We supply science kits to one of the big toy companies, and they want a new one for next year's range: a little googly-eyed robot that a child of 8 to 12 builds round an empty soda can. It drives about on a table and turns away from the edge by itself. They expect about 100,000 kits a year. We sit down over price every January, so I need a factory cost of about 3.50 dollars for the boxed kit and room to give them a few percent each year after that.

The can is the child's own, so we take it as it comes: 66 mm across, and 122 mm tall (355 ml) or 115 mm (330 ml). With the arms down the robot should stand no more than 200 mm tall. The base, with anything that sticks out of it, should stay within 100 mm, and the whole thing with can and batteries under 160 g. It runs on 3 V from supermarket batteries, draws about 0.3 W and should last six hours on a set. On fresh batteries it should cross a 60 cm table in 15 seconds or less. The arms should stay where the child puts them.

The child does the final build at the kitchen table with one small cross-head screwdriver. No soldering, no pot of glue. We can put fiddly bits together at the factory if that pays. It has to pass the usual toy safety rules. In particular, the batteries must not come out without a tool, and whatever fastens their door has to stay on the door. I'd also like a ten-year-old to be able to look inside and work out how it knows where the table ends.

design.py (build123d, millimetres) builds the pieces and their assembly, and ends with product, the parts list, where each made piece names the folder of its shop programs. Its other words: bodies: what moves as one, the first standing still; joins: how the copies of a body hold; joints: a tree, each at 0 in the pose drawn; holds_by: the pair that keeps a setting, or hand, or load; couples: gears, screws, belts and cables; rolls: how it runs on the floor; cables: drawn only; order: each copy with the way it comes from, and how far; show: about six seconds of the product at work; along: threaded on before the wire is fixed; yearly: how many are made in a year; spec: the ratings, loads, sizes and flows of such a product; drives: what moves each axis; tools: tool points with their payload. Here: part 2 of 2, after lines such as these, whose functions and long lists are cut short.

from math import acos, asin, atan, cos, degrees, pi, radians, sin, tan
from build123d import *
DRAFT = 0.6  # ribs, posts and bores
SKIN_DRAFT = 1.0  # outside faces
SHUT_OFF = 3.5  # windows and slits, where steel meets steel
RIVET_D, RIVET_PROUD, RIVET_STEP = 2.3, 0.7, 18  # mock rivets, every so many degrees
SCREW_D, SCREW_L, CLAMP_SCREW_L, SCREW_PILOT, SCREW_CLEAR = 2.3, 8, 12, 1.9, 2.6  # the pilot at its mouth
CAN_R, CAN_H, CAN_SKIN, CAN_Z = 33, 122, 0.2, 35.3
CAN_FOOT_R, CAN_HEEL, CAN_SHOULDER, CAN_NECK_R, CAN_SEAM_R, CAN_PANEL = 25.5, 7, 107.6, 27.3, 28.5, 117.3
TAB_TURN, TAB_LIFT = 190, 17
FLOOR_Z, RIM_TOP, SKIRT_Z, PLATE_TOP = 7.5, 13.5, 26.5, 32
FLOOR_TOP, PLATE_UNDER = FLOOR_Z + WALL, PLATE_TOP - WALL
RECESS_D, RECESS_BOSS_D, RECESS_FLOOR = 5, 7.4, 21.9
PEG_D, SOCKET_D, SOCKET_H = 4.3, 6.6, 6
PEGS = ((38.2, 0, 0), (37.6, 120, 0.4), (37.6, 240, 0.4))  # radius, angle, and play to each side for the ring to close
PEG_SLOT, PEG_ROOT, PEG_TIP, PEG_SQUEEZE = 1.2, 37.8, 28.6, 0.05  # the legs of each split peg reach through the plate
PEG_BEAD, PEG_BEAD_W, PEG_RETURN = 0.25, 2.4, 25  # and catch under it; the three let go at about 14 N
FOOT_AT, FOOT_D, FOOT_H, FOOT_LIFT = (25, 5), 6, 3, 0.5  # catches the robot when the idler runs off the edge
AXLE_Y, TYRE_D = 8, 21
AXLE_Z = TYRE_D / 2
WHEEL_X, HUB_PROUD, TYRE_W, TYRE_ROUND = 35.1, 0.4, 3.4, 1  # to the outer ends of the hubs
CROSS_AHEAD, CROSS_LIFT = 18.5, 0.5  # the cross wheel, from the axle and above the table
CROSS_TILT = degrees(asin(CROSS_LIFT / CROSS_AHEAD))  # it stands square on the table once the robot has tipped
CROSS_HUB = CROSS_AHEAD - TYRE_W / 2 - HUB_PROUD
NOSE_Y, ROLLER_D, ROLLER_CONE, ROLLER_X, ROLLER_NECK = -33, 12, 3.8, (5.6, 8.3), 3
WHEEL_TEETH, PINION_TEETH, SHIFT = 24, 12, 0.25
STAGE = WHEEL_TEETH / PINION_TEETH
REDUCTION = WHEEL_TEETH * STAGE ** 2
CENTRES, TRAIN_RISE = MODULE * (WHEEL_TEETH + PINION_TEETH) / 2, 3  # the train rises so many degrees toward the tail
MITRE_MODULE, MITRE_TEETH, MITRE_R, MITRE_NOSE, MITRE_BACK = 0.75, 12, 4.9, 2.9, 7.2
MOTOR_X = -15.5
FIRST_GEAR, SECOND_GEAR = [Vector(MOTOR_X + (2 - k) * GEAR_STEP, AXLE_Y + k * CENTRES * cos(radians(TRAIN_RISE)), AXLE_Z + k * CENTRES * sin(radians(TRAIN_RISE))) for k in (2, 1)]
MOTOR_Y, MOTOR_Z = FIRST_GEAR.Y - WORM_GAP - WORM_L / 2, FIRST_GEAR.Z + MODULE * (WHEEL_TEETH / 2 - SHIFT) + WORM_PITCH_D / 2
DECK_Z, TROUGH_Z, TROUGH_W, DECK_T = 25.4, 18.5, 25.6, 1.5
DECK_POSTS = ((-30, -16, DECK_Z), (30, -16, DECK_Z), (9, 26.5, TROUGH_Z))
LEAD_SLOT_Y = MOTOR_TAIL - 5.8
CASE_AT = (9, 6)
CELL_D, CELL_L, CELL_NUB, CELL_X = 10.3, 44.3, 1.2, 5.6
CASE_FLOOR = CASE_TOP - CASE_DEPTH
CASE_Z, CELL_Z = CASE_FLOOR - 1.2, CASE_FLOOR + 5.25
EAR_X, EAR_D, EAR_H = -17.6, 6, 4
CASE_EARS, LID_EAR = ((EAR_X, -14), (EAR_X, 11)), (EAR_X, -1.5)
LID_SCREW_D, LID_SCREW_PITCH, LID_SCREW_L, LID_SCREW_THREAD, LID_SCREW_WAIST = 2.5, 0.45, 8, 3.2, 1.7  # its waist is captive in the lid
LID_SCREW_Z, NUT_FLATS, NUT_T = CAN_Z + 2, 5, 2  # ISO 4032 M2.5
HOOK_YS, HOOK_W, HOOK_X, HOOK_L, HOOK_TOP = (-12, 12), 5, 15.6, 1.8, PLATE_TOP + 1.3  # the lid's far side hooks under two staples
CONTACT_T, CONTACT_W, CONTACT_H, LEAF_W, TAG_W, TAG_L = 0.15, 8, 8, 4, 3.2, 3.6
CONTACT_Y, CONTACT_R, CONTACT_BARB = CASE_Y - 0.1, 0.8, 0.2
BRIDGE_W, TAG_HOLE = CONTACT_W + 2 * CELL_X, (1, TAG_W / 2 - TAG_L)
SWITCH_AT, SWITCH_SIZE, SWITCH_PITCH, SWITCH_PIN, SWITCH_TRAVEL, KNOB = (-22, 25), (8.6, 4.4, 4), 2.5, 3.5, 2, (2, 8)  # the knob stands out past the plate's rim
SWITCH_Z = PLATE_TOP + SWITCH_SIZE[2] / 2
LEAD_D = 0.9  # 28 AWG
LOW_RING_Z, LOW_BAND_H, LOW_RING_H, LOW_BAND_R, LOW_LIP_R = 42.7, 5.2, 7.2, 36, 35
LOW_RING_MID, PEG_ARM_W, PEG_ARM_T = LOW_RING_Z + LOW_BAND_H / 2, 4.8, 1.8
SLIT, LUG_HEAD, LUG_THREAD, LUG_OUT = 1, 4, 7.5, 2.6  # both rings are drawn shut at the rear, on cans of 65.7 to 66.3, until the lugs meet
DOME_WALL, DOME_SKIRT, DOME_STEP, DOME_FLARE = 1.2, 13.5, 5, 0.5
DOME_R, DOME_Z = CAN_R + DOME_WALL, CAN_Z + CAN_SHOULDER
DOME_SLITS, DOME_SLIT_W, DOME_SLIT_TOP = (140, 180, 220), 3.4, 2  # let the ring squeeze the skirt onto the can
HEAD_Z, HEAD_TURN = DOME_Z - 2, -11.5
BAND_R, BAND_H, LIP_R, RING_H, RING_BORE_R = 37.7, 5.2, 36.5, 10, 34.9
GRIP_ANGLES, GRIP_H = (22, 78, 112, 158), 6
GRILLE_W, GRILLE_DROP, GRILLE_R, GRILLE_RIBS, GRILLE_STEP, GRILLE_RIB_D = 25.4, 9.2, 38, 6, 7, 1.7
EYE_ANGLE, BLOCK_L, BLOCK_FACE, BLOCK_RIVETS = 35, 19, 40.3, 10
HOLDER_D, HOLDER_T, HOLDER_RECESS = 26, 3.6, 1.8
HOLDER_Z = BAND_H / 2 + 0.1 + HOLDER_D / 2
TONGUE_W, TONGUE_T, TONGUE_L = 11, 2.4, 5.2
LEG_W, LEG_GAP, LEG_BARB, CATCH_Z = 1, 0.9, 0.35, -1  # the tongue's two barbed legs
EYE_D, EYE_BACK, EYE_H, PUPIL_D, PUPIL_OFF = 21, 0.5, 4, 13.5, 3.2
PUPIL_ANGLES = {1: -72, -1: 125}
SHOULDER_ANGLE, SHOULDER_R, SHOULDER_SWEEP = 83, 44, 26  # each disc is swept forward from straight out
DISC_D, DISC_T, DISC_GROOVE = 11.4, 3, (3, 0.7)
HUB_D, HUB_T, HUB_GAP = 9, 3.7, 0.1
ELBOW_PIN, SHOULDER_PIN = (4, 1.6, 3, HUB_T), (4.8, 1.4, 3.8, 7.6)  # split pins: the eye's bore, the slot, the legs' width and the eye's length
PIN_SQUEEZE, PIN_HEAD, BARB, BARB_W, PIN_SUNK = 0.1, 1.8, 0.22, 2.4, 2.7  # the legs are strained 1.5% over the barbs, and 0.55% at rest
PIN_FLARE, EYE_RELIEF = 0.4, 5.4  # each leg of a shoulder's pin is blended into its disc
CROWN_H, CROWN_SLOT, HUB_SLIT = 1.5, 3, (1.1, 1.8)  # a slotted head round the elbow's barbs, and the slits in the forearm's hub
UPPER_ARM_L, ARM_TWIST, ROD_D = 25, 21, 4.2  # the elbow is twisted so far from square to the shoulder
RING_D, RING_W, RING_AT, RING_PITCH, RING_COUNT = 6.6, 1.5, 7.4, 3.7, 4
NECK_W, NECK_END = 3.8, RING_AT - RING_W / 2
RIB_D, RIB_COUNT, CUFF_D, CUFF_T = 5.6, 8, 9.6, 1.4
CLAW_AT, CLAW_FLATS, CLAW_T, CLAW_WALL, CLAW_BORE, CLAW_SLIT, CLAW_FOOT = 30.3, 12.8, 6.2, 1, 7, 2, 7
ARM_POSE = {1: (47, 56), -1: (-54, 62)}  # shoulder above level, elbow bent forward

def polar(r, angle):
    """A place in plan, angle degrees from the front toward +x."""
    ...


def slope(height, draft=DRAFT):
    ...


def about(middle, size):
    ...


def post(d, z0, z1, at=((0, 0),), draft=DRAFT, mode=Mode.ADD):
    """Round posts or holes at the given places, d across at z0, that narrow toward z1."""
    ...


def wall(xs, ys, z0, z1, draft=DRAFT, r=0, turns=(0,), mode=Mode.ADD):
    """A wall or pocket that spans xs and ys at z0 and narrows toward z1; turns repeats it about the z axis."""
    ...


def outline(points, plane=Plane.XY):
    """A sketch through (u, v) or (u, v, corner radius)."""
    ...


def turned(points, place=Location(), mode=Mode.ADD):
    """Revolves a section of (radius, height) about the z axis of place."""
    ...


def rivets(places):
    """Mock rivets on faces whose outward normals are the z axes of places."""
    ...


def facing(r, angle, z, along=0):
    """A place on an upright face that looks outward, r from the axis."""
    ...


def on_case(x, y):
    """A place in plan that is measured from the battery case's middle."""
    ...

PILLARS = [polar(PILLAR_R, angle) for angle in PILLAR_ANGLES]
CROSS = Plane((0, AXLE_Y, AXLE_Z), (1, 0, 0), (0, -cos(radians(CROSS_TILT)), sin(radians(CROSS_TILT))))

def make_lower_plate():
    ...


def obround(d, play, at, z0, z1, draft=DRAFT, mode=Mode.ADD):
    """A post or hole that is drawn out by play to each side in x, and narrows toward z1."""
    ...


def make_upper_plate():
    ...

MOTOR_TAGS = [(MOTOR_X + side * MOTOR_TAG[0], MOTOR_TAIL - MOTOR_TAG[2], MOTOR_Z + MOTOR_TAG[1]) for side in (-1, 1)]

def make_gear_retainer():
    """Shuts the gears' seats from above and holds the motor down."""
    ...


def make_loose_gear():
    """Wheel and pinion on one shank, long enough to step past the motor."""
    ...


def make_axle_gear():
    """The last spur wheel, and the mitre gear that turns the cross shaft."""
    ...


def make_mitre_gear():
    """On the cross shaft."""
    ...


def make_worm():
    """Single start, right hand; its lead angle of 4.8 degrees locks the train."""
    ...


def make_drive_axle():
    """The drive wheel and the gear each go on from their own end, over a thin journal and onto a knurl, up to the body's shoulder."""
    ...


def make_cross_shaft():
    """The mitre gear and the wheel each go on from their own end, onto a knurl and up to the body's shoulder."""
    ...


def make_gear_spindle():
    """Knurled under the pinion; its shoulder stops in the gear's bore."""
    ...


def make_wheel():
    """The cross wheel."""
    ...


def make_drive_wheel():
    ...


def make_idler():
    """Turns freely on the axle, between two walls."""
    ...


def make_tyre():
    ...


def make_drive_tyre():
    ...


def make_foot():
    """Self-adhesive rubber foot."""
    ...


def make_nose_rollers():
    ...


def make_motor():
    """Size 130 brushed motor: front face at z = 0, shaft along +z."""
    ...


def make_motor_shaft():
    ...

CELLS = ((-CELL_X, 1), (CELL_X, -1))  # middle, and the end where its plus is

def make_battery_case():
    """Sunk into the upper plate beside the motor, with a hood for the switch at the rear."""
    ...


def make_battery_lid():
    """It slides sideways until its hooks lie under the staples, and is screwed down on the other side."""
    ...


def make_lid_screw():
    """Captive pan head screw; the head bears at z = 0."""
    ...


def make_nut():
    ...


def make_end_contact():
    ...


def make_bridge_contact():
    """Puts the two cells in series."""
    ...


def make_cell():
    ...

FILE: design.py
def make_switch():
    """Slide switch: pins toward -y, knob toward +y."""
    width, depth, height = SWITCH_SIZE
    with BuildPart() as switch:
        wall(about(0, width), (0, depth), -height / 2, height / 2, 0)
        wall(about(0, KNOB[0] + SWITCH_TRAVEL + 2), (depth - 2, depth - 0.4), -1.3, 1.3, 0, mode=Mode.SUBTRACT)
        wall(about(0, KNOB[0] + SWITCH_TRAVEL + 0.4), (depth - 1, depth), -KNOB[0] / 2 - 0.1, KNOB[0] / 2 + 0.1, 0, mode=Mode.SUBTRACT)
        for k in (-1, 0, 1):
            wall(about(k * SWITCH_PITCH, 0.4), (-SWITCH_PIN, 0), -0.4, 0.4, 0)
    return switch.part


def make_switch_knob():
    depth = SWITCH_SIZE[1]
    with BuildPart() as knob:
        wall(about(0, KNOB[0] + 2), (depth - 1.97, depth - 0.43), -1.27, 1.27, 0)
        wall(about(0, KNOB[0]), (depth - 1, depth + KNOB[1]), -KNOB[0] / 2, KNOB[0] / 2, 0)
    return knob.part


def clamp_lugs(bore_r, band_r, z, height):
    """Slits a ring at the rear and gives it the gusseted lugs for the screw that draws it shut."""
    left, right, root, tip = -SLIT / 2 - LUG_THREAD, SLIT / 2 + LUG_HEAD, band_r - 2.4, band_r + 2 * LUG_OUT
    plan = [(left - 3, root), (right + 1.5, root), (right + 1.5, band_r - 1.2), (right, band_r + 0.2), (right, tip, 0.6), (left, tip, 0.6), (left, band_r + 1.2)]
    with BuildPart(mode=Mode.PRIVATE) as lugs:
        extrude(outline(plan, Plane.XY.offset(z)), height / 2, dir=(0, 0, -1), taper=DRAFT)
        mirror(about=Plane.XY.offset(z))
    add(lugs.part)
    for way in (-1, 1):
        wall(about(0, SLIT + 2 * slope(8)), (bore_r - 3, band_r + 9), z + way * 8, z, mode=Mode.SUBTRACT)
    turned([(0, left), (SCREW_PILOT / 2 - slope(left), left), (SCREW_PILOT / 2, 0), (SCREW_CLEAR / 2, 0), (SCREW_CLEAR / 2 + slope(right), right), (0, right)], Pos(0, band_r + LUG_OUT, z) * Rot(0, 90, 0), Mode.SUBTRACT)


def peg():
    """A split peg whose legs spring along y; each has a bead that catches under the upper plate."""
    r, top, crest = PEG_D / 2, LOW_RING_Z - PEG_ARM_T, PLATE_UNDER - PEG_BEAD / tan(radians(PEG_RETURN))
    with BuildPart() as split:
        turned([(0, PEG_TIP), (r - 0.4, PEG_TIP), (r + PEG_BEAD, crest - 0.2), (r + PEG_BEAD, crest), (r, PLATE_UNDER), (0, PLATE_UNDER)])
        wall(about(0, PEG_BEAD_W), about(0, 2 * PEG_D), PLATE_UNDER, PEG_TIP, 0, mode=Mode.INTERSECT)
        turned([(0, PEG_TIP), (r - 0.45, PEG_TIP), (r - 0.05, crest), (r, PLATE_UNDER), (r + slope(top - PLATE_UNDER), top), (0, top)])
        post(2.1, PEG_TIP, top - 0.5, mode=Mode.SUBTRACT)
        mouth = PEG_SLOT / 2 + slope(PEG_ROOT - PEG_TIP)
        extrude(outline([(-mouth, PEG_TIP), (mouth, PEG_TIP), (PEG_SLOT / 2, PEG_ROOT, 0.5), (-PEG_SLOT / 2, PEG_ROOT, 0.5)], Plane.YZ), PEG_D, both=True, mode=Mode.SUBTRACT)
    return split.part


def make_lower_ring():
    top, band_top, lean = LOW_RING_Z + LOW_RING_H, LOW_RING_Z + LOW_BAND_H, slope(LOW_BAND_H / 2, SKIN_DRAFT)
    arm_z, bore = LOW_RING_Z - PEG_ARM_T, about(CAN_R - 0.01, slope(LOW_RING_H))
    with BuildPart() as ring:
        turned([(bore[0], LOW_RING_Z), (LOW_BAND_R - lean, LOW_RING_Z), (LOW_BAND_R, LOW_RING_MID), (LOW_BAND_R - lean, band_top, 0.3), (LOW_LIP_R, band_top), (LOW_LIP_R - lean, top, 0.4), (CAN_R + 0.3, top), (bore[1], top - 0.4)], Rot(0, 0, 90))
        clamp_lugs(CAN_R, LOW_BAND_R, LOW_RING_MID, LOW_BAND_H - 0.4)
        # Three arms, each with a peg under its round end; a gusset behind the peg stops on the socket's rim
        for r, angle, _ in PEGS:
            wall(about(0, PEG_ARM_W), (-r - PEG_ARM_W / 2, -CAN_R - 0.1), LOW_RING_Z, arm_z, r=PEG_ARM_W / 2 - 0.1, turns=(angle,))
            wall(about(0, 1.4), (1.6 - r, SOCKET_D / 2 - r), arm_z, PLATE_TOP + SOCKET_H, turns=(angle,))
        with Locations(*[polar(r, angle) for r, angle, _ in PEGS]):
            add(peg())
        rivets(facing(LOW_BAND_R, side * angle, LOW_RING_MID) for angle in range(RIVET_STEP, 180, RIVET_STEP) for side in (-1, 1))
    return ring.part


def make_can():
    """355 ml drink can, the user's own."""
    outer = [(0, 10), (14, 7.6, 25), (CAN_FOOT_R - 3, 3), (CAN_FOOT_R - 2, 0), (CAN_FOOT_R, 0), (CAN_FOOT_R + 0.8, 2.2), (CAN_R, CAN_HEEL, 4), (CAN_R, CAN_SHOULDER + 0.8, 3), (CAN_NECK_R, CAN_H - 4, 2), (CAN_NECK_R, CAN_H - 0.4)]
    t = CAN_SKIN
    inner = [(0, 10 + t), (14, 7.6 + t, 25), (CAN_FOOT_R - 3 + t, 3 + t), (CAN_FOOT_R - 2 + t, t), (CAN_FOOT_R - t, t), (CAN_FOOT_R + 0.8 - t, 2.2 + t / 2), (CAN_R - t, CAN_HEEL + t / 2, 4 - t), (CAN_R - t, CAN_SHOULDER + 0.75, 3), (CAN_NECK_R - t, CAN_H - 4.05, 2), (CAN_NECK_R - t, CAN_H - 0.4)]
    with BuildPart() as can:
        turned(outer + inner[::-1])
    return can.part


def make_can_end():
    t, r = CAN_SKIN, CAN_NECK_R
    with BuildPart() as end:
        turned([(0, CAN_PANEL), (r - 3.6, CAN_PANEL), (r - 3, CAN_PANEL - 1.8), (r - 1.6, CAN_PANEL - 1.8), (r - 0.6, CAN_H, 0.4), (CAN_SEAM_R, CAN_H, 0.5), (CAN_SEAM_R, CAN_H - 2.6, 0.5), (r, CAN_H - 2.6), (r, CAN_H - 0.4), (r - 0.3, CAN_H - 0.4), (r - 1.4, CAN_PANEL - 1.8 - t), (r - 3.2, CAN_PANEL - 1.8 - t), (r - 3.8, CAN_PANEL - t), (0, CAN_PANEL - t)])
        with BuildSketch(Plane.XY.offset(CAN_PANEL)):
            Ellipse(21.5, 16)
            Ellipse(20.5, 15, mode=Mode.SUBTRACT)
        extrude(amount=0.4)
        with BuildSketch(Plane.XY.offset(CAN_PANEL)):
            with Locations((-11, 0)):
                Ellipse(8, 11)
        extrude(amount=-t, mode=Mode.SUBTRACT)
    return end.part


def make_can_tab():
    with BuildPart() as tab:
        with BuildSketch(Plane(Pos(0, 0, 1) * Rot(0, -TAB_LIFT, 0))):
            with Locations((7.5, 0)):
                RectangleRounded(24, 13.5, 5.5)
            with Locations((12.5, 0)):
                RectangleRounded(9, 9, 3.5, mode=Mode.SUBTRACT)
            with Locations((3.8, 0)):
                SlotOverall(8, 1.6, rotation=90, mode=Mode.SUBTRACT)
        extrude(amount=1)
        post(3.2, 0, 2.6, draft=0)
    return tab.part


def dome_section(r):
    """Half of the dome's section, out to radius r; the middle of the hemisphere is at z = 0."""
    with BuildSketch(Plane.XZ) as section:
        with BuildLine():
            flare = r + DOME_FLARE
            Polyline((r, 0), (r + slope(DOME_STEP), -DOME_STEP), (flare, -DOME_STEP - 1.2), (flare + slope(DOME_SKIRT - DOME_STEP, SKIN_DRAFT), -DOME_SKIRT), (0, -DOME_SKIRT), (0, r))
            CenterArc((0, 0), r, 0, 90)
        make_face()
    return section.sketch


def make_dome():
    with BuildPart() as dome:
        revolve(dome_section(DOME_R))
        revolve(dome_section(CAN_R - 0.03), mode=Mode.SUBTRACT)
        wall(about(0, DOME_SLIT_W), (-DOME_R - 3, -CAN_R + 2), -DOME_SKIRT, DOME_SLIT_TOP, SHUT_OFF, turns=DOME_SLITS, mode=Mode.SUBTRACT)
    return dome.part


def split_pin(d, slot, width, eye_l, sunk=0, flare=0):
    """A friction pin along +z, rooted sunk behind z = 0. Each leg and its barb have the eye's own curve, so no corner of them meets it first."""
    r, grip, root = d / 2, eye_l + 2 * HUB_GAP, -sunk - 0.3
    tip = grip + PIN_HEAD
    foot = [(r + flare - root, root), (r, flare, 1)] if flare else [(r, root)]
    with BuildPart() as leg:
        turned([(0, grip), (r, grip), (r, grip + 0.4), (r - 0.6, tip), (0, tip)], Pos(PIN_SQUEEZE + BARB, 0) * Rot(0, 0, 180))
        wall(about(0, 2 * d), about(0, BARB_W), grip, tip, 0, mode=Mode.INTERSECT)
        turned([(0, root), *foot, (r, grip + 0.4), (r - 0.45, tip), (0, tip)], Pos(PIN_SQUEEZE, 0) * Rot(0, 0, 180))
        wall(about(0, 2 * d), about(0, width), root, tip, mode=Mode.INTERSECT)
        extrude(outline([(0, root), (d, root), (d, tip), (slot / 2 + slope(tip + sunk), tip), (slot / 2, -sunk, 0.6), (0, -sunk)], Plane.XZ), d, both=True, mode=Mode.INTERSECT)
        mirror(about=Plane.YZ)
    return leg.part


def shoulder():
    """A slotted disc on a neck from the ring, with the shoulder's pin behind it; x points away from the ring."""
    r, (groove_w, groove_deep) = DISC_D / 2, DISC_GROOVE
    rearward, root = Rot(-90, 0, 0), BAND_R - SHOULDER_R - 2.5
    with BuildPart() as disc:
        turned([(0, -DISC_T / 2), (r, 0.4 - DISC_T / 2, 0.4), (r, DISC_T / 2 - 0.25, 0.3), (SHOULDER_PIN[0] / 2 + 1, DISC_T / 2), (0, DISC_T / 2)], rearward * Rot(0, 0, 45))
        for way in (-1, 1):
            wall(about(0, groove_w + 0.2), (-DISC_T, groove_deep - DISC_T / 2 + 0.1), way * (r + 0.5), 0, SKIN_DRAFT, mode=Mode.SUBTRACT)
            wall((root, 1.6 - r), (0.55 - DISC_T / 2, DISC_T / 2 - 0.05), 0, way * (BAND_H / 2 - 0.3))
            # A gusset behind the neck
            wall((root, -HUB_D / 2 - 0.5), (0, HUB_T), 0, way * (BAND_H / 2 - 0.4))
        with Locations(Pos(0, DISC_T / 2) * rearward):
            add(split_pin(*SHOULDER_PIN, flare=PIN_FLARE))
    return disc.part


def shoulder_place(side):
    """The middle of a shoulder disc on the upper ring, x pointing outward."""
    return Pos(*polar(SHOULDER_R, side * SHOULDER_ANGLE)) * Rot(0, 0, side * (90 - SHOULDER_SWEEP) - 90)


def grille():
    """The mouth: a curved plate with round ribs."""
    band, lip, lean, drop, r = BAND_H / 2, RING_H / 2, slope(BAND_H / 2, SKIN_DRAFT), slope(GRILLE_DROP, SKIN_DRAFT), GRILLE_RIB_D / 2
    with BuildPart() as rib:
        turned([(0, band - 0.1), (r - 0.05, band - 0.1, 0.7), (r, 0), (r - 0.1, 1.6 - GRILLE_DROP, 0.7), (0, 1.6 - GRILLE_DROP)], Pos(0, 0.15 - GRILLE_R) * Rot(0, 0, 90))
    with BuildPart() as mouth:
        turned([(GRILLE_R, 0), (GRILLE_R - lean, band + 0.1, 0.3), (LIP_R - 0.5, band + 0.1), (LIP_R - 0.5, 0.3 - lip), (LIP_R - 0.4, -GRILLE_DROP - 1), (GRILLE_R - drop, -GRILLE_DROP - 1)], Rot(0, 0, 90))
        half = [(GRILLE_W / 2 - drop, -GRILLE_DROP, 1.8), (GRILLE_W / 2, 0), (GRILLE_W / 2 - 2 * lean, lip)]
        extrude(outline(half + [(-p[0], *p[1:]) for p in reversed(half)], Plane.XZ), GRILLE_R + 1, dir=(0, -1, 0), mode=Mode.INTERSECT)
        with PolarLocations(0, GRILLE_RIBS, -GRILLE_STEP * (GRILLE_RIBS - 1) / 2, GRILLE_STEP * GRILLE_RIBS):
            add(rib.part)
    return mouth.part


EYE_TURNS = (-EYE_ANGLE, EYE_ANGLE)


def make_upper_ring():
    band, lip, lean = BAND_H / 2, RING_H / 2, slope(BAND_H / 2, SKIN_DRAFT)
    upper = [(BAND_R - lean, band, 0.3), (LIP_R, band), (LIP_R - lean, lip, 0.3), (RING_BORE_R + 2 * lean, lip, 0.3)]
    slot_y = HOLDER_T - TONGUE_T / 2 - BLOCK_FACE
    with BuildPart() as ring:
        turned([(RING_BORE_R, 0), *[(p[0], -p[1], *p[2:]) for p in reversed(upper)], (BAND_R, 0), *upper], Rot(0, 0, 90))
        clamp_lugs(RING_BORE_R, BAND_R, 0, BAND_H - 0.4)
        for way in (-1, 1):
            # Eye blocks, and the ribs that press on the dome's skirt
            wall(about(0, BLOCK_L), (-BLOCK_FACE, -RING_BORE_R - 0.4), 0, way * (band + 0.1), SKIN_DRAFT, r=0.4, turns=EYE_TURNS)
            wall(about(0, 1.6), (-RING_BORE_R - 0.5, -DOME_R), 0, way * GRIP_H / 2, turns=[side * angle for angle in GRIP_ANGLES for side in (-1, 1)])
        on_band = [facing(BAND_R, side * angle, 0) for angle in range(3 * RIVET_STEP, 180, RIVET_STEP) for side in (-1, 1)]
        rivets(on_band + [facing(BLOCK_FACE, turn, 0, way * BLOCK_RIVETS / 2) for turn in EYE_TURNS for way in (-1, 1)])
        # A slot for each holder's tongue, wider below, where the barbs catch
        for width, start in ((TONGUE_W, lip), (TONGUE_W + 4, CATCH_Z)):
            wall(about(0, width), about(slot_y, TONGUE_T), start, -lip, 0, turns=EYE_TURNS, mode=Mode.SUBTRACT)
        add(grille())
        with Locations(*[shoulder_place(side) * Rot(90 - side * 90, 0, 0) for side in (-1, 1)]):
            add(shoulder())
    return ring.part


def make_eye_holder():
    r, half, eye_r = HOLDER_D / 2, HOLDER_T / 2, EYE_D / 2 + 0.2
    with BuildPart() as holder:
        turned([(0, -half), (r - 0.05, -half, 0.5), (r, 0), (r - 0.05, half, 0.6), (eye_r + 0.05, half, 0.3), (eye_r, half - HOLDER_RECESS), (0, half - HOLDER_RECESS)])
        # The tongue lies flush with the back, between its two legs
        w, end, root, catch = TONGUE_W / 2 - 0.05, -r - TONGUE_L, 2 - r, CATCH_Z - HOLDER_Z - 0.1
        leg, middle, barb = w - LEG_W, w - LEG_W - LEG_GAP, TONGUE_W / 2 + LEG_BARB
        side = [(w, root), (w, catch), (barb, catch), (barb, catch - 0.3), (w - 0.1, end), (leg, end), (leg, root - 1), (middle, root - 1), (middle, end + 0.4), (middle - 0.4, end)]
        extrude(outline(side + [(-x, y) for x, y in reversed(side)], Plane.XY.offset(-half)), TONGUE_T + 0.03, dir=(0, 0, 1))
    return holder.part


def make_eye_back():
    with BuildPart() as back:
        post(EYE_D, 0, EYE_BACK, draft=0)
    return back.part


def make_eye_lens():
    with BuildPart() as lens:
        for skin, mode in ((0, Mode.ADD), (0.3, Mode.SUBTRACT)):
            r, top = EYE_D / 2 - skin, EYE_H - skin
            with BuildSketch(Plane.XZ):
                with BuildLine():
                    Polyline((0, top), (0, EYE_BACK), (r, EYE_BACK), (r, top - 1.8))
                    TangentArc((0, top), (r, top - 1.8), tangent=(1, 0))
                make_face()
            revolve(mode=mode)
    return lens.part


def make_pupil():
    with BuildPart() as pupil:
        post(PUPIL_D, 0, 0.6, draft=0)
    return pupil.part


ALONG_X = Rot(0, 90, 0) * Rot(0, 0, 30)


def hub(place, pin=None):
    """A round hub of an arm, standing on place; its eye for a pin is tight only at the far end, where the legs can spring."""
    r, length, inside = HUB_D / 2, HUB_T, [(0, HUB_T), (0, 0)]
    if pin:
        bore, length = pin[0] / 2, pin[3]
        inside = [(bore, length), (bore, length - 0.6), (bore + PIN_SQUEEZE + 0.03, 0.4), (bore + PIN_SQUEEZE + 0.4, 0)]
    turned([*inside, (r, 0), (r - slope(length, SKIN_DRAFT), length, 0.5)], place)


def shoulder_eye(side):
    """The face of an upper arm that lies against the shoulder disc, z pointing away from the disc."""
    return Rot(side * (ARM_TWIST - 90), 0, 0) * Pos(0, 0, -HUB_T / 2)

def upper_arm(side):
    """From the shoulder's eye at the origin along +x to the elbow's eye, whose axis is z."""
    end, elbow = UPPER_ARM_L - HUB_D / 2 - 0.4, Pos(UPPER_ARM_L, 0, -HUB_GAP / 2) * Rot(180, 0, 0)
    with BuildPart() as crown:
        inner, outer = ELBOW_PIN[0] / 2 + 0.7, HUB_D / 2 - 0.1
        turned([(inner, HUB_T - 0.6), (outer, HUB_T - 0.6), (outer - 0.1, HUB_T + CROWN_H, 0.4), (inner + 0.1, HUB_T + CROWN_H)])
        wall(about(0, 2 * HUB_D), about(0, CROWN_SLOT), HUB_T + CROWN_H, HUB_T, SKIN_DRAFT, mode=Mode.SUBTRACT)
    with BuildPart() as arm:
        section = [(0, NECK_END)]
        for k in range(RING_COUNT):
            a, b = about(RING_AT + k * RING_PITCH, RING_W)
            section += [(ROD_D / 2 if k else RING_D / 2 - 0.6, a), (RING_D / 2, a + 0.1, 0.55), (RING_D / 2, b - 0.1, 0.55), (ROD_D / 2, b)]
        turned([*section, (ROD_D / 2, end), (0, end)], ALONG_X)
        hub(shoulder_eye(side), SHOULDER_PIN)
        # The eye's sides are relieved toward both ends, so that its two slanted cores draw out
        for mouth, play in ((0, 0.15), (SHOULDER_PIN[3], 0.05)):
            relief = [(0, mouth), (side * (mouth - EYE_RELIEF) * tan(radians(ARM_TWIST)), mouth), (0, EYE_RELIEF)]
            extrude(outline(relief, Plane(shoulder_eye(side) * Plane.YZ.location)), SHOULDER_PIN[0] / 2 + play, both=True, mode=Mode.SUBTRACT)
        extrude(outline([(x, y * NECK_W / 2) for x, y in ((HUB_D / 2 - 1.5, -1), (NECK_END, -1), (NECK_END, 1), (HUB_D / 2 - 1.5, 1))], Plane(shoulder_eye(side))), SHOULDER_PIN[3] - 0.5, dir=Plane(shoulder_eye(side)).z_dir)
        hub(elbow, ELBOW_PIN)
        add(elbow * crown.part)
        wall((end - 0.5, end + 2), about(0, ROD_D - 0.2), -HUB_GAP / 2, -ROD_D / 2 - 0.6, SKIN_DRAFT)
    return arm.part


def make_left_upper_arm():
    return upper_arm(1)


def make_right_upper_arm():
    with BuildPart() as arm:
        add(upper_arm(1))
        mirror(about=Plane.XZ, mode=Mode.REPLACE)
    return arm.part


CLAW_BASE = CLAW_AT - CLAW_FLATS / 2


def claw_plan(inset, z, r, slit, tip_r):
    """The claw's hexagon, with a corner toward the tip, where the slit is, and the opposite one cut off at the cuff."""
    half = CLAW_FLATS / 2 - inset
    corner, base = half / cos(pi / 6), CLAW_BASE + min(inset, 0.3)
    side = [(base, CLAW_FOOT / 2 - 1.5 * inset), (CLAW_AT - corner / 2, half, r), (CLAW_AT + corner / 2, half, r), (CLAW_AT + corner - slit / 2 * tan(pi / 6), slit / 2, tip_r), (CLAW_AT, slit / 2)]
    return outline([*[(x, -y, *rest) for x, y, *rest in side], *reversed(side)], Plane.XY.offset(z))


def barb_windows():
    """Openings on either side of the elbow's pin, through which the mould reaches the barbs."""
    catch, back = about(HUB_GAP / 2, 2 * HUB_T + 4 * HUB_GAP)
    flare = 2 * slope(back - catch, SHUT_OFF)
    with BuildPart() as windows:
        wall(about(0, ELBOW_PIN[0] + 2 * (PIN_SQUEEZE + BARB) + 0.4 + flare), about(0, BARB_W + flare), back, catch, SHUT_OFF)
        obround(ELBOW_PIN[0], PIN_SQUEEZE, (0, 0), catch, back, 0, Mode.SUBTRACT)
    return windows.part


def hub_hollow():
    """The pocket in which the elbow's pin is rooted, and the slit across the hub's rim."""
    with BuildPart() as hollow:
        wall(about(0, ELBOW_PIN[2] + 2.2), about(0, ELBOW_PIN[2] + 2.2), HUB_GAP / 2, HUB_GAP / 2 + PIN_SUNK, r=0.8)
        wall(about(0, HUB_SLIT[0] + 0.2), about(0, HUB_D + 0.3), HUB_GAP / 2, HUB_GAP / 2 + HUB_SLIT[1], SHUT_OFF)
    return hollow.part


def make_forearm():
    """From the elbow's pin at the origin, which points to -z, along +x to the claw."""
    start, cuff = HUB_D / 2 + 0.4, CLAW_BASE - CUFF_T + 0.3
    pitch, tube_d, lean = (cuff - start) / RIB_COUNT, CLAW_BORE + 2 * CLAW_WALL + 0.2, slope(CLAW_T / 2, SKIN_DRAFT)
    with BuildPart() as claw:
        # A hollow hexagon that stands open on the cuff; its jaws turn in and carry a slit tube
        for face in about(0, CLAW_T):
            loft([claw_plan(grow, z, 0.8, CLAW_SLIT + 2 * grow, 0.8) for grow, z in ((0, 0), (lean, face))], ruled=True)
            loft([claw_plan(CLAW_WALL + grow, z, 0.3, CLAW_SLIT + 2 * (CLAW_WALL + grow), 0.2) for grow, z in ((2 * lean, 0), (lean, face))], ruled=True, mode=Mode.SUBTRACT)
            post(tube_d, 0, face, [(CLAW_AT, 0)])
        for face in about(0, CLAW_T):
            post(CLAW_BORE + 0.1, face, 0, [(CLAW_AT, 0)], mode=Mode.SUBTRACT)
            wall((CLAW_AT, CLAW_AT + CLAW_FLATS), about(0, CLAW_SLIT + 0.2), face, 0, SKIN_DRAFT, mode=Mode.SUBTRACT)
    with BuildPart() as arm:
        section = [(0, start)]
        for k in range(RIB_COUNT):
            x = start + k * pitch
            section += [(ROD_D / 2, x), (RIB_D / 2, x + 0.15, 0.55), (RIB_D / 2, x + pitch - 0.45, 0.55), (ROD_D / 2, x + pitch - 0.3)]
        turned([*section, (ROD_D / 2, cuff), (CUFF_D / 2, cuff + 0.2, 0.4), (CUFF_D / 2, cuff + CUFF_T - 0.2, 0.4), (0, cuff + CUFF_T)], ALONG_X)
        hub(Pos(0, 0, HUB_GAP / 2))
        wall((start - 2, start + 0.6), about(0, ROD_D - 0.4), HUB_GAP / 2, ROD_D / 2 + 0.3, SKIN_DRAFT)
        add([hub_hollow(), barb_windows()], mode=Mode.SUBTRACT)
        with Locations(Pos(0, 0, HUB_GAP / 2) * Rot(180, 0, 0)):
            add(split_pin(*ELBOW_PIN, PIN_SUNK))
        add(claw.part)
    return arm.part


def tapping_screw(length):
    """The head bears at z = 0."""
    r, head_r = SCREW_D / 2, 2.18
    with BuildPart() as screw:
        turned([(0, -length), (0.2, -length), (r, 1.84 - length), (r, 0), (head_r, 0), (head_r, 1.1), (1.45, 1.9), (0, 1.9)])
        wall(about(0, 2.4), about(0, 0.6), 1.9, 0.7, 10, turns=(0, 90), mode=Mode.SUBTRACT)
    return screw.part


def make_screw():
    return tapping_screw(SCREW_L)


def make_clamp_screw():
    return tapping_screw(CLAMP_SCREW_L)


# Places
HEAD = Pos(0, 0, HEAD_Z) * Rot(0, 0, HEAD_TURN)
CAN = Pos(0, 0, CAN_Z) * Rot(0, 0, TAB_TURN)
CASE = Pos(*CASE_AT)
MOTOR = Pos(MOTOR_X, MOTOR_Y, MOTOR_Z) * Rot(-90, 0, 0)
WORM = Plane((MOTOR_X, FIRST_GEAR.Y, MOTOR_Z), (0, 0, -1), (0, 1, 0)).location * Rot(0, 0, TRAIN_RISE * WHEEL_TEETH)
SWITCH = CASE * Pos(*SWITCH_AT, SWITCH_Z)
DRIVE_WHEEL, IDLER = [Pos(side * WHEEL_X, AXLE_Y, AXLE_Z) * Rot(0, -side * 90, 0) for side in (-1, 1)]
CROSS_WHEEL = CROSS.location * Pos(0, 0, CROSS_HUB)
CLAMP_SCREW = Pos(SLIT / 2 + LUG_HEAD, LUG_OUT) * Rot(0, 90, 0)


def across(middle):
    """A place whose z axis lies across the robot, and whose x axis points up the gear train."""
    return Plane(middle, (0, 1, 0), (1, 0, 0)).location * Rot(0, 0, TRAIN_RISE)


def holder_place(side):
    return HEAD * facing(BLOCK_FACE - HOLDER_T / 2, side * EYE_ANGLE, HOLDER_Z)


def eye_place(side):
    return holder_place(side) * Pos(0, 0, HOLDER_T / 2 - HOLDER_RECESS)


def pupil_place(side):
    return eye_place(side) * Rot(0, 0, PUPIL_ANGLES[side]) * Pos(PUPIL_OFF, 0, EYE_BACK)


def shoulder_axis(side):
    return HEAD * shoulder_place(side) * Pos(0, side * (DISC_T / 2 + HUB_GAP + HUB_T / 2))


def upper_arm_place(side):
    return shoulder_axis(side) * Rot(0, -ARM_POSE[side][0], 0) * Rot(-side * ARM_TWIST, 0, 0)


def forearm_place(side):
    return upper_arm_place(side) * Pos(UPPER_ARM_L, 0) * Rot(0, 0, -side * ARM_POSE[side][1])


if __name__ == "__main__":
    screw, clamp_screw, tyre, loose_gear, spindle, cell = make_screw(), make_clamp_screw(), make_tyre(), make_loose_gear(), make_gear_spindle(), make_cell()
    end_contact, holder, forearm = make_end_contact(), make_eye_holder(), make_forearm()
    eye_back, eye_lens, pupil = make_eye_back(), make_eye_lens(), make_pupil()
    assembly = Compound(children=[
        Location() * make_lower_plate(),  # Lower plate-1
        Location() * make_upper_plate(),  # Upper plate-1
        Location() * make_gear_retainer(),  # Gear retainer-1
        MOTOR * make_motor(),  # Motor-1
        MOTOR * make_motor_shaft(),  # Motor shaft-1
        WORM * make_worm(),  # Worm-1
        *[across(middle) * loose_gear for middle in (FIRST_GEAR, SECOND_GEAR)],  # Loose gear
        *[across(middle) * spindle for middle in (FIRST_GEAR, SECOND_GEAR)],  # Gear spindle
        across(CROSS.origin) * make_drive_axle(),  # Drive axle-1
        across(CROSS.origin) * make_axle_gear(),  # Axle gear-1
        CROSS.location * make_cross_shaft(),  # Cross shaft-1
        CROSS.location * Rot(0, 0, 180 / MITRE_TEETH - CROSS_TILT - TRAIN_RISE) * make_mitre_gear(),  # Mitre gear-1
        DRIVE_WHEEL * make_drive_wheel(),  # Drive wheel-1
        DRIVE_WHEEL * Pos(0, 0, HUB_PROUD) * make_drive_tyre(),  # Drive tyre-1
        CROSS_WHEEL * make_wheel(),  # Wheel-1
        IDLER * make_idler(),  # Idler-1
        *[place * Pos(0, 0, HUB_PROUD) * tyre for place in (CROSS_WHEEL, IDLER)],  # Tyre
        Pos(*FOOT_AT, FOOT_LIFT + FOOT_H) * make_foot(),  # Foot-1
        across((0, NOSE_Y, ROLLER_D / 2)) * make_nose_rollers(),  # Nose rollers-1
        CASE * make_battery_case(),  # Battery case-1
        CASE * make_battery_lid(),  # Battery lid-1
        CASE * Pos(*LID_EAR, LID_SCREW_Z) * make_lid_screw(),  # Lid screw-1
        CASE * Pos(*LID_EAR, PLATE_TOP - NUT_T) * make_nut(),  # Nut-1
        *[CASE * Pos(x, CONTACT_Y, CASE_FLOOR) * Rot(0, 0, -90) * end_contact for x, _ in CELLS],  # End contact
        CASE * Pos(0, -CONTACT_Y, CASE_FLOOR) * Rot(0, 0, 90) * make_bridge_contact(),  # Bridge contact-1
        *[CASE * Pos(x, -end * CELL_L / 2, CELL_Z) * Rot(-end * 90, 0, 0) * cell for x, end in CELLS],  # Cell
        SWITCH * make_switch(),  # Switch-1
        SWITCH * Pos(-SWITCH_TRAVEL / 2, 0) * make_switch_knob(),  # Switch knob-1
        Location() * make_lower_ring(),  # Lower ring-1
        CAN * make_can(),  # Can-1
        CAN * make_can_end(),  # Can end-1
        CAN * Pos(0, 0, CAN_PANEL) * make_can_tab(),  # Can tab-1
        Pos(0, 0, DOME_Z) * Rot(0, 0, HEAD_TURN) * make_dome(),  # Dome-1
        HEAD * make_upper_ring(),  # Upper ring-1
        *[holder_place(side) * holder for side in (1, -1)],  # Eye holder
        *[eye_place(side) * eye_back for side in (1, -1)],  # Eye back
        *[eye_place(side) * eye_lens for side in (1, -1)],  # Eye lens
        *[pupil_place(side) * pupil for side in (1, -1)],  # Pupil
        upper_arm_place(1) * make_left_upper_arm(),  # Left upper arm-1
        upper_arm_place(-1) * make_right_upper_arm(),  # Right upper arm-1
        *[forearm_place(side) * forearm for side in (1, -1)],  # Forearm
        *[Pos(x, y, z + DECK_T) * screw for x, y, z in DECK_POSTS],  # Screw
        *[CASE * Pos(*at, PLATE_TOP + EAR_H) * screw for at in CASE_EARS],  # Screw
        *[Pos(*at, RECESS_FLOOR) * screw for at in PILLARS],  # Screw
        *[ring * CLAMP_SCREW * clamp_screw for ring in (Pos(0, LOW_BAND_R, LOW_RING_MID), HEAD * Pos(0, BAND_R))],  # Clamp screw
    ])

BLUE, PALE, WHITE = "#1769aa plastic", "#c6c6b2 plastic", "white plastic"
MOTOR_NAME = "brushed DC motor, size 130, 3 V, 5000 rpm, 0.3 A stalled, knurled shaft"
SWITCH_NAME = "slide switch SPDT, 1 A"
CAN_NAME = "empty aluminium drink can, 355 ml, 66 x 122"
EYE_NAME = "self-adhesive moving eye, 21 mm"


def made(folder, material, finish, **more):
    return {"folder": folder, "material": material, "finish": finish, **more}


PIECES = {
    "Lower plate": made("lower_plate", "ABS", BLUE),
    "Upper plate": made("upper_plate", "ABS", BLUE),
    "Gear retainer": made("gear_retainer", "ABS", BLUE),
    "Worm": made("worm", "acetal (POM)", WHITE),
    "Loose gear": made("loose_gear", "acetal (POM)", WHITE),
    "Axle gear": made("axle_gear", "acetal (POM)", WHITE),
    "Mitre gear": made("mitre_gear", "acetal (POM)", WHITE),
    "Drive axle": made("drive_axle", "cold-heading steel C10C", "nickel"),
    "Cross shaft": made("cross_shaft", "cold-heading steel C10C", "nickel"),
    "Gear spindle": made("gear_spindle", "cold-heading steel C10C", "nickel"),
    "Wheel": made("wheel", "ABS", BLUE),
    "Drive wheel": made("drive_wheel", "ABS", BLUE),
    "Idler": made("idler", "acetal (POM)", BLUE),
    "Tyre": made("tyre", "TPE", "black rubber"),
    "Drive tyre": made("drive_tyre", "TPE", "black rubber"),
    "Nose rollers": made("nose_rollers", "ABS", BLUE),
    "Battery case": made("battery_case", "ABS", BLUE),
    "Battery lid": made("battery_lid", "ABS", BLUE),
    "End contact": made("end_contact", "stainless spring steel 301", "nickel", flexible=True),
    "Bridge contact": made("bridge_contact", "stainless spring steel 301", "nickel", flexible=True),
    "Lower ring": made("lower_ring", "ABS", PALE),
    "Dome": made("dome", "copolyester", "clear"),
    "Upper ring": made("upper_ring", "ABS", PALE),
    "Eye holder": made("eye_holder", "ABS", PALE),
    "Left upper arm": made("left_upper_arm", "ABS", BLUE),
    "Right upper arm": made("right_upper_arm", "ABS", BLUE),
    "Forearm": made("forearm", "ABS", BLUE),
    "Motor": {"bought": MOTOR_NAME, "material": "steel", "finish": "zinc steel", "grams": 16},
    "Motor shaft": {"bought": MOTOR_NAME, "material": "steel", "finish": "steel", "grams": 0.9},
    "Foot": {"bought": f"FOOT {FOOT_D}x{FOOT_H}"},
    "Cell": {"bought": "CELL AAA", "grams": 11.5},
    "Switch": {"bought": SWITCH_NAME, "material": "steel", "finish": "nickel", "grams": 0.4},
    "Switch knob": {"bought": SWITCH_NAME, "material": "acetal (POM)", "finish": "black plastic", "grams": 0.1},
    "Can": {"bought": CAN_NAME, "material": "aluminium 3003-H14", "finish": "#63498c paint", "grams": 10.5},
    "Can end": {"bought": CAN_NAME, "material": "aluminium 5052-H32", "finish": "aluminium", "grams": 2.4},
    "Can tab": {"bought": CAN_NAME, "material": "aluminium 5052-H32", "finish": "aluminium", "grams": 0.3},
    "Eye back": {"bought": EYE_NAME, "material": "PET", "finish": WHITE, "grams": 0.2},
    "Eye lens": {"bought": EYE_NAME, "material": "PET", "finish": "clear", "grams": 0.2},
    "Pupil": {"bought": EYE_NAME, "material": "PET", "finish": "black plastic", "grams": 0.1, "rattles": True},
    "Screw": {"bought": f"TAPPING {SCREW_D}x{SCREW_L}"},
    "Clamp screw": {"bought": f"TAPPING {SCREW_D}x{CLAMP_SCREW_L}"},
    "Lid screw": {"bought": f"captive pan head screw with waisted shank, M{LID_SCREW_D} x {LID_SCREW_L}", "material": "steel", "finish": "zinc steel", "grams": 0.4, "threads": [{"male": True, "d": LID_SCREW_D, "pitch": LID_SCREW_PITCH, "from": [0, 0, LID_SCREW_THREAD - LID_SCREW_L], "to": [0, 0, -LID_SCREW_L]}]},
    "Nut": {"bought": f"ISO4032 M{LID_SCREW_D}"},
}
SIDES = {1: "left", -1: "right"}
UPPER_ARMS, FOREARMS = {1: "Left upper arm-1", -1: "Right upper arm-1"}, {1: "Forearm-1", -1: "Forearm-2"}
SHOULDER_STOPS, ELBOW_STOP = (-96, 116), 130  # from level and from straight: there the arm meets can, dome or itself
ARM_HANGING = -50  # the elbow has its whole range with the arm below the eye
UP, DOWN = [0, 0, 1], [0, 0, -1]


def xyz(v):
    return [round(c, 4) for c in v]


def hinge(name, on, moves, at, axis, **more):
    return {"name": name, "type": "hinge", "on": on, "moves": moves, "at": xyz(at), "axis": xyz(axis), **more}


def arm_joints(side):
    """Both are set by hand and held by their split pins; the shoulder counts upward, the elbow forward."""
    name, (raised, bent) = SIDES[side], ARM_POSE[side]
    top, elbow = Plane(shoulder_axis(side)), Plane(forearm_place(side))
    return [
        hinge(f"{name} shoulder", "frame", f"{name} upper arm", top.origin, -top.y_dir, range=[end - raised for end in SHOULDER_STOPS], after={f"{name} elbow": -bent}, holds_by=["Upper ring-1", UPPER_ARMS[side]]),
        hinge(f"{name} elbow", f"{name} upper arm", f"{name} forearm", elbow.origin, -side * elbow.z_dir, range=[-ELBOW_STOP - bent, ELBOW_STOP - bent], after={f"{name} shoulder": ARM_HANGING - raised}, holds_by=[FOREARMS[side], UPPER_ARMS[side]]),
    ]


def put(copies, way=None, travel=None):
    copies = [copies] if isinstance(copies, str) else list(copies)
    return {"put": copies} if way is None else {"put": copies, "from": xyz(way), "travel": travel}


def group(name, *steps):
    return {"group": name, "steps": list(steps)}


def copies(piece, first, last):
    return [f"{piece}-{k}" for k in range(first, last + 1)]


def lead(colour, *points):
    return {"d": LEAD_D, "finish": f"{colour} plastic", "through": [["frame", xyz(at), xyz(way)] for at, way in points]}


FORE, AFT, LEFT, RIGHT = (0, -1, 0), (0, 1, 0), (1, 0, 0), (-1, 0, 0)
TAGS = [(*on_case(x, CONTACT_Y - CONTACT_T), CASE_FLOOR + TAG_HOLE[1]) for x, _ in CELLS]
SWITCH_PINS = [SWITCH.position + Vector(k * SWITCH_PITCH, -SWITCH_PIN, 0) for k in (1, 0)]
UNDER_CASE, UNDER_PLATE = CASE_Z - 0.9, PLATE_UNDER - 1.5  # the levels at which the leads lie


def from_motor(k):
    x, y, z = MOTOR_TAGS[k]
    return [((x, y, z), FORE), ((x - 1, LEAD_SLOT_Y, DECK_Z), UP)]


product = {
    "name": "Soda can googly-eye robot, an edge-detecting toy rover kit",
    "yearly": 100000,
    "pieces": PIECES,
    "bodies": {
        "frame": ["Lower plate-1"],
        "drive wheel": ["Drive axle-1", "Axle gear-1", "Drive wheel-1", "Drive tyre-1"],
        "cross wheel": ["Cross shaft-1", "Mitre gear-1", "Wheel-1", "Tyre-1"],
        "idler": ["Idler-1", "Tyre-2"],
        "second gear": ["Loose gear-2", "Gear spindle-2"],
        "first gear": ["Loose gear-1", "Gear spindle-1"],
        "rotor": ["Motor shaft-1", "Worm-1"],
        "nose rollers": ["Nose rollers-1"],
        "switch knob": ["Switch knob-1"],
        **{f"{name} upper arm": [UPPER_ARMS[side]] for side, name in SIDES.items()},
        **{f"{name} forearm": [FOREARMS[side]] for side, name in SIDES.items()},
    },
    "joins": [
        ["Worm-1", "Motor shaft-1", "press"],
        ["Axle gear-1", "Drive axle-1", "press"],
        ["Drive wheel-1", "Drive axle-1", "press"],
        ["Mitre gear-1", "Cross shaft-1", "press"],
        ["Wheel-1", "Cross shaft-1", "press"],
        *[[*pair, "press"] for pair in (("Drive tyre-1", "Drive wheel-1"), ("Tyre-1", "Wheel-1"), ("Tyre-2", "Idler-1"))],  # stretched over the bead
        ["Foot-1", "Lower plate-1", "glue"],
        *[[f"Loose gear-{k}", f"Gear spindle-{k}", "press"] for k in (1, 2)],
        *[[contact, "Battery case-1", "press"] for contact in ("End contact-1", "End contact-2", "Bridge contact-1")],
        ["Lower ring-1", "Upper plate-1", "snap"],  # pulled off by hand, with the can in it, to change the cells
        ["Lower ring-1", "Can-1", "clamp"],
        ["Dome-1", "Can-1", "press"],  # it slips over the can, and the upper ring squeezes its slit skirt tight
        ["Upper ring-1", "Dome-1", "clamp"],
        *[[f"Eye holder-{k}", "Upper ring-1", "snap"] for k in (1, 2)],
        *[[f"Eye back-{k}", f"Eye holder-{k}", "glue"] for k in (1, 2)],
    ],
    "joints": [
        hinge("drive axle", "frame", "drive wheel", DRIVE_WHEEL.position, LEFT),
        hinge("idler", "frame", "idler", IDLER.position, LEFT),
        hinge("second gear", "frame", "second gear", SECOND_GEAR, LEFT),
        hinge("first gear", "frame", "first gear", FIRST_GEAR, LEFT),
        hinge("rotor", "frame", "rotor", MOTOR.position, AFT),
        hinge("cross wheel", "frame", "cross wheel", CROSS.from_local_coords((0, 0, CROSS_AHEAD)), -CROSS.z_dir),
        hinge("nose rollers", "frame", "nose rollers", (0, NOSE_Y, ROLLER_D / 2), LEFT),
        {"name": "switch", "type": "slide", "on": "frame", "moves": "switch knob", "at": xyz(SWITCH.position + Vector(0, SWITCH_SIZE[1] - 1, 0)), "axis": LEFT, "range": [0, SWITCH_TRAVEL], "holds_by": ["Switch-1", "Switch knob-1"]},
        *arm_joints(1),
        *arm_joints(-1),
    ],
    "couples": [
        {"follows": "first gear", "drive": "rotor", "ratio": 1 / WHEEL_TEETH, "between": ["Loose gear-1", "Worm-1"]},
        {"follows": "second gear", "drive": "first gear", "ratio": -1 / STAGE, "between": ["Loose gear-2", "Loose gear-1"]},
        {"follows": "drive axle", "drive": "second gear", "ratio": -1 / STAGE, "between": ["Axle gear-1", "Loose gear-2"]},
        {"follows": "cross wheel", "drive": "drive axle", "ratio": 1, "between": ["Mitre gear-1", "Axle gear-1"]},
    ],
    # 5000 rpm through 96:1 is 52 rpm at the axle: 57 mm/s free at 3 V, 61 on fresh cells, and about 53 running on a level table.
    # With two thirds lost in the train the axle has 13 mN m at the motor's rated load and 40 stalled; the drive tyre slips at about 7.
    "drives": [{"joint": "rotor", "by": ["Motor-1", "Motor shaft-1"], "rated": 0.0004, "peak": 0.00125, "speed": 30000}],
    "tools": [{"on": FOREARMS[side], "at": xyz((forearm_place(side) * Pos(CLAW_AT, 0)).position), "payload_kg": 0} for side in SIDES],  # the claws carry nothing
    "rolls": {"along": FORE, "wheels": [["drive axle", "Drive tyre-1"], ["idler", "Tyre-2"], ["nose rollers", "Nose rollers-1"]], "driven_by": "drive axle"},
    # One rail: 3 V from two AAA cells in series, 0.1 A running and 0.3 A stalled. There is no board, brake, encoder or sensor.
    # Plus contact, red lead, switch (the only stop), red lead, motor, black lead, minus contact.
    # The factory threads the motor's leads through the retainer and the upper plate before it solders them; they lie slack between the two.
    "cables": [
        lead("red", (TAGS[0], (-1, -0.4, 0)), ((-4, 31, UNDER_CASE), RIGHT), ((-7.4, 30.2, 25), UP), ((-9.6, 28.8, PLATE_UNDER), (-0.4, -0.2, 1)), (SWITCH_PINS[0] + Vector(0, 1, -0.4), UP)),
        lead("red", *from_motor(0), ((-27, -10, UNDER_PLATE), (-0.6, 0.8, 0)), ((-32, 3, UNDER_PLATE), AFT), ((-22, 16, UNDER_PLATE), (0.5, 0.85, 0)), ((-17.5, 20.5, 31.2), (0.6, 0.6, 0.5)), ((-13.2, 25.5, SWITCH_Z), AFT), (SWITCH_PINS[1], AFT)),
        lead("black", *from_motor(1), ((-14, -16.5, UNDER_PLATE), RIGHT), ((-21, -10, UNDER_PLATE), (-0.5, 0.85, 0)), ((-25, 2, UNDER_PLATE), AFT), ((-18, 15.5, UNDER_PLATE), (0.4, 0.9, 0)), ((-9.5, 24.8, UNDER_PLATE), (0.7, 0.7, -0.2)), ((-6.8, 28.3, 25), DOWN), ((-3, 29.2, UNDER_CASE), LEFT), ((8, 29.7, UNDER_CASE), LEFT), (TAGS[1], (1, 0.6, 0))),
    ],
    "order": [
        put("Lower plate-1"),
        put("Foot-1", DOWN, 5),
        put("Nose rollers-1", UP, 15),
        group("axle", put("Drive axle-1"), put("Axle gear-1", LEFT, 40), put("Drive wheel-1", RIGHT, 15), put("Drive tyre-1", RIGHT, 15), put("Idler-1", LEFT, 10), put("Tyre-2", LEFT, 10)),
        put("@axle", UP, 25),
        group("cross shaft", put("Cross shaft-1"), put("Wheel-1", CROSS.z_dir, 10), put("Tyre-1", CROSS.z_dir, 10), put("Mitre gear-1", -CROSS.z_dir, 10)),
        put("@cross shaft", UP, 25),
        group("second gear", put("Loose gear-2"), put("Gear spindle-2", RIGHT, 30)),
        put("@second gear", UP, 20),
        group("first gear", put("Loose gear-1"), put("Gear spindle-1", RIGHT, 30)),
        put("@first gear", UP, 20),
        group("motor", put(["Motor-1", "Motor shaft-1"]), put("Worm-1", AFT, 12)),
        put("@motor", UP, 30),
        put("Gear retainer-1", UP, 25),
        put(copies("Screw", 1, 3), UP, 20),
        group("battery case", put("Battery case-1"), put(["End contact-1", "End contact-2", "Bridge contact-1"], UP, 18), put(["Switch-1", "Switch knob-1"], DOWN, 10)),
        group("upper plate", put("Upper plate-1"), put("Nut-1", UP, 10), put("@battery case", UP, 20), put(copies("Screw", 4, 5), UP, 15)),
        put("@upper plate", UP, 30),
        put(copies("Screw", 6, 9), UP, 25),
        put(copies("Cell", 1, 2), UP, 15),
        {"put": ["Battery lid-1"], "path": [[-HOOK_L, 0, 0], [0, 0, 10]]},
        put("Lid screw-1", UP, 12),
        put("Lower ring-1", UP, 15),
        put(["Can-1", "Can end-1", "Can tab-1"], UP, 20),
        put("Clamp screw-1", LEFT, 15),
        put("Dome-1", UP, 40),
        put("Upper ring-1", UP, 50),
        put("Clamp screw-2", Plane(HEAD).x_dir, 15),
        put(copies("Eye holder", 1, 2), UP, 10),
        *[put([f"Eye back-{k}", f"Eye lens-{k}", f"Pupil-{k}"], Plane(eye_place(side)).z_dir, 8) for k, side in ((1, 1), (2, -1))],
        *[put(UPPER_ARMS[side], side * Plane(shoulder_axis(side)).y_dir, 14) for side in SIDES],
        *[put(FOREARMS[side], Plane(forearm_place(side)).z_dir, 10) for side in SIDES],
    ],
    "show": [
        {"move": {"switch": SWITCH_TRAVEL}, "seconds": 0.4},
        {"move": {"rotor": 540 * REDUCTION}, "seconds": 1.8, "steady": True},
        {"move": {"left shoulder": -95, "left elbow": -50, "right shoulder": 105, "right elbow": -20}, "seconds": 1.2},
        {"move": {"rotor": 960 * REDUCTION, "left elbow": -120, "right elbow": -130}, "seconds": 1.4, "steady": True},
        {"move": {"left shoulder": 0, "left elbow": 0, "right shoulder": 0, "right elbow": 0}, "seconds": 1.2},
        {"move": {"switch": 0}, "seconds": 0.4},
    ],
    "spec": {"grams": 135, "volts": 3, "watts": 0.3, "run_hours": 6},
}
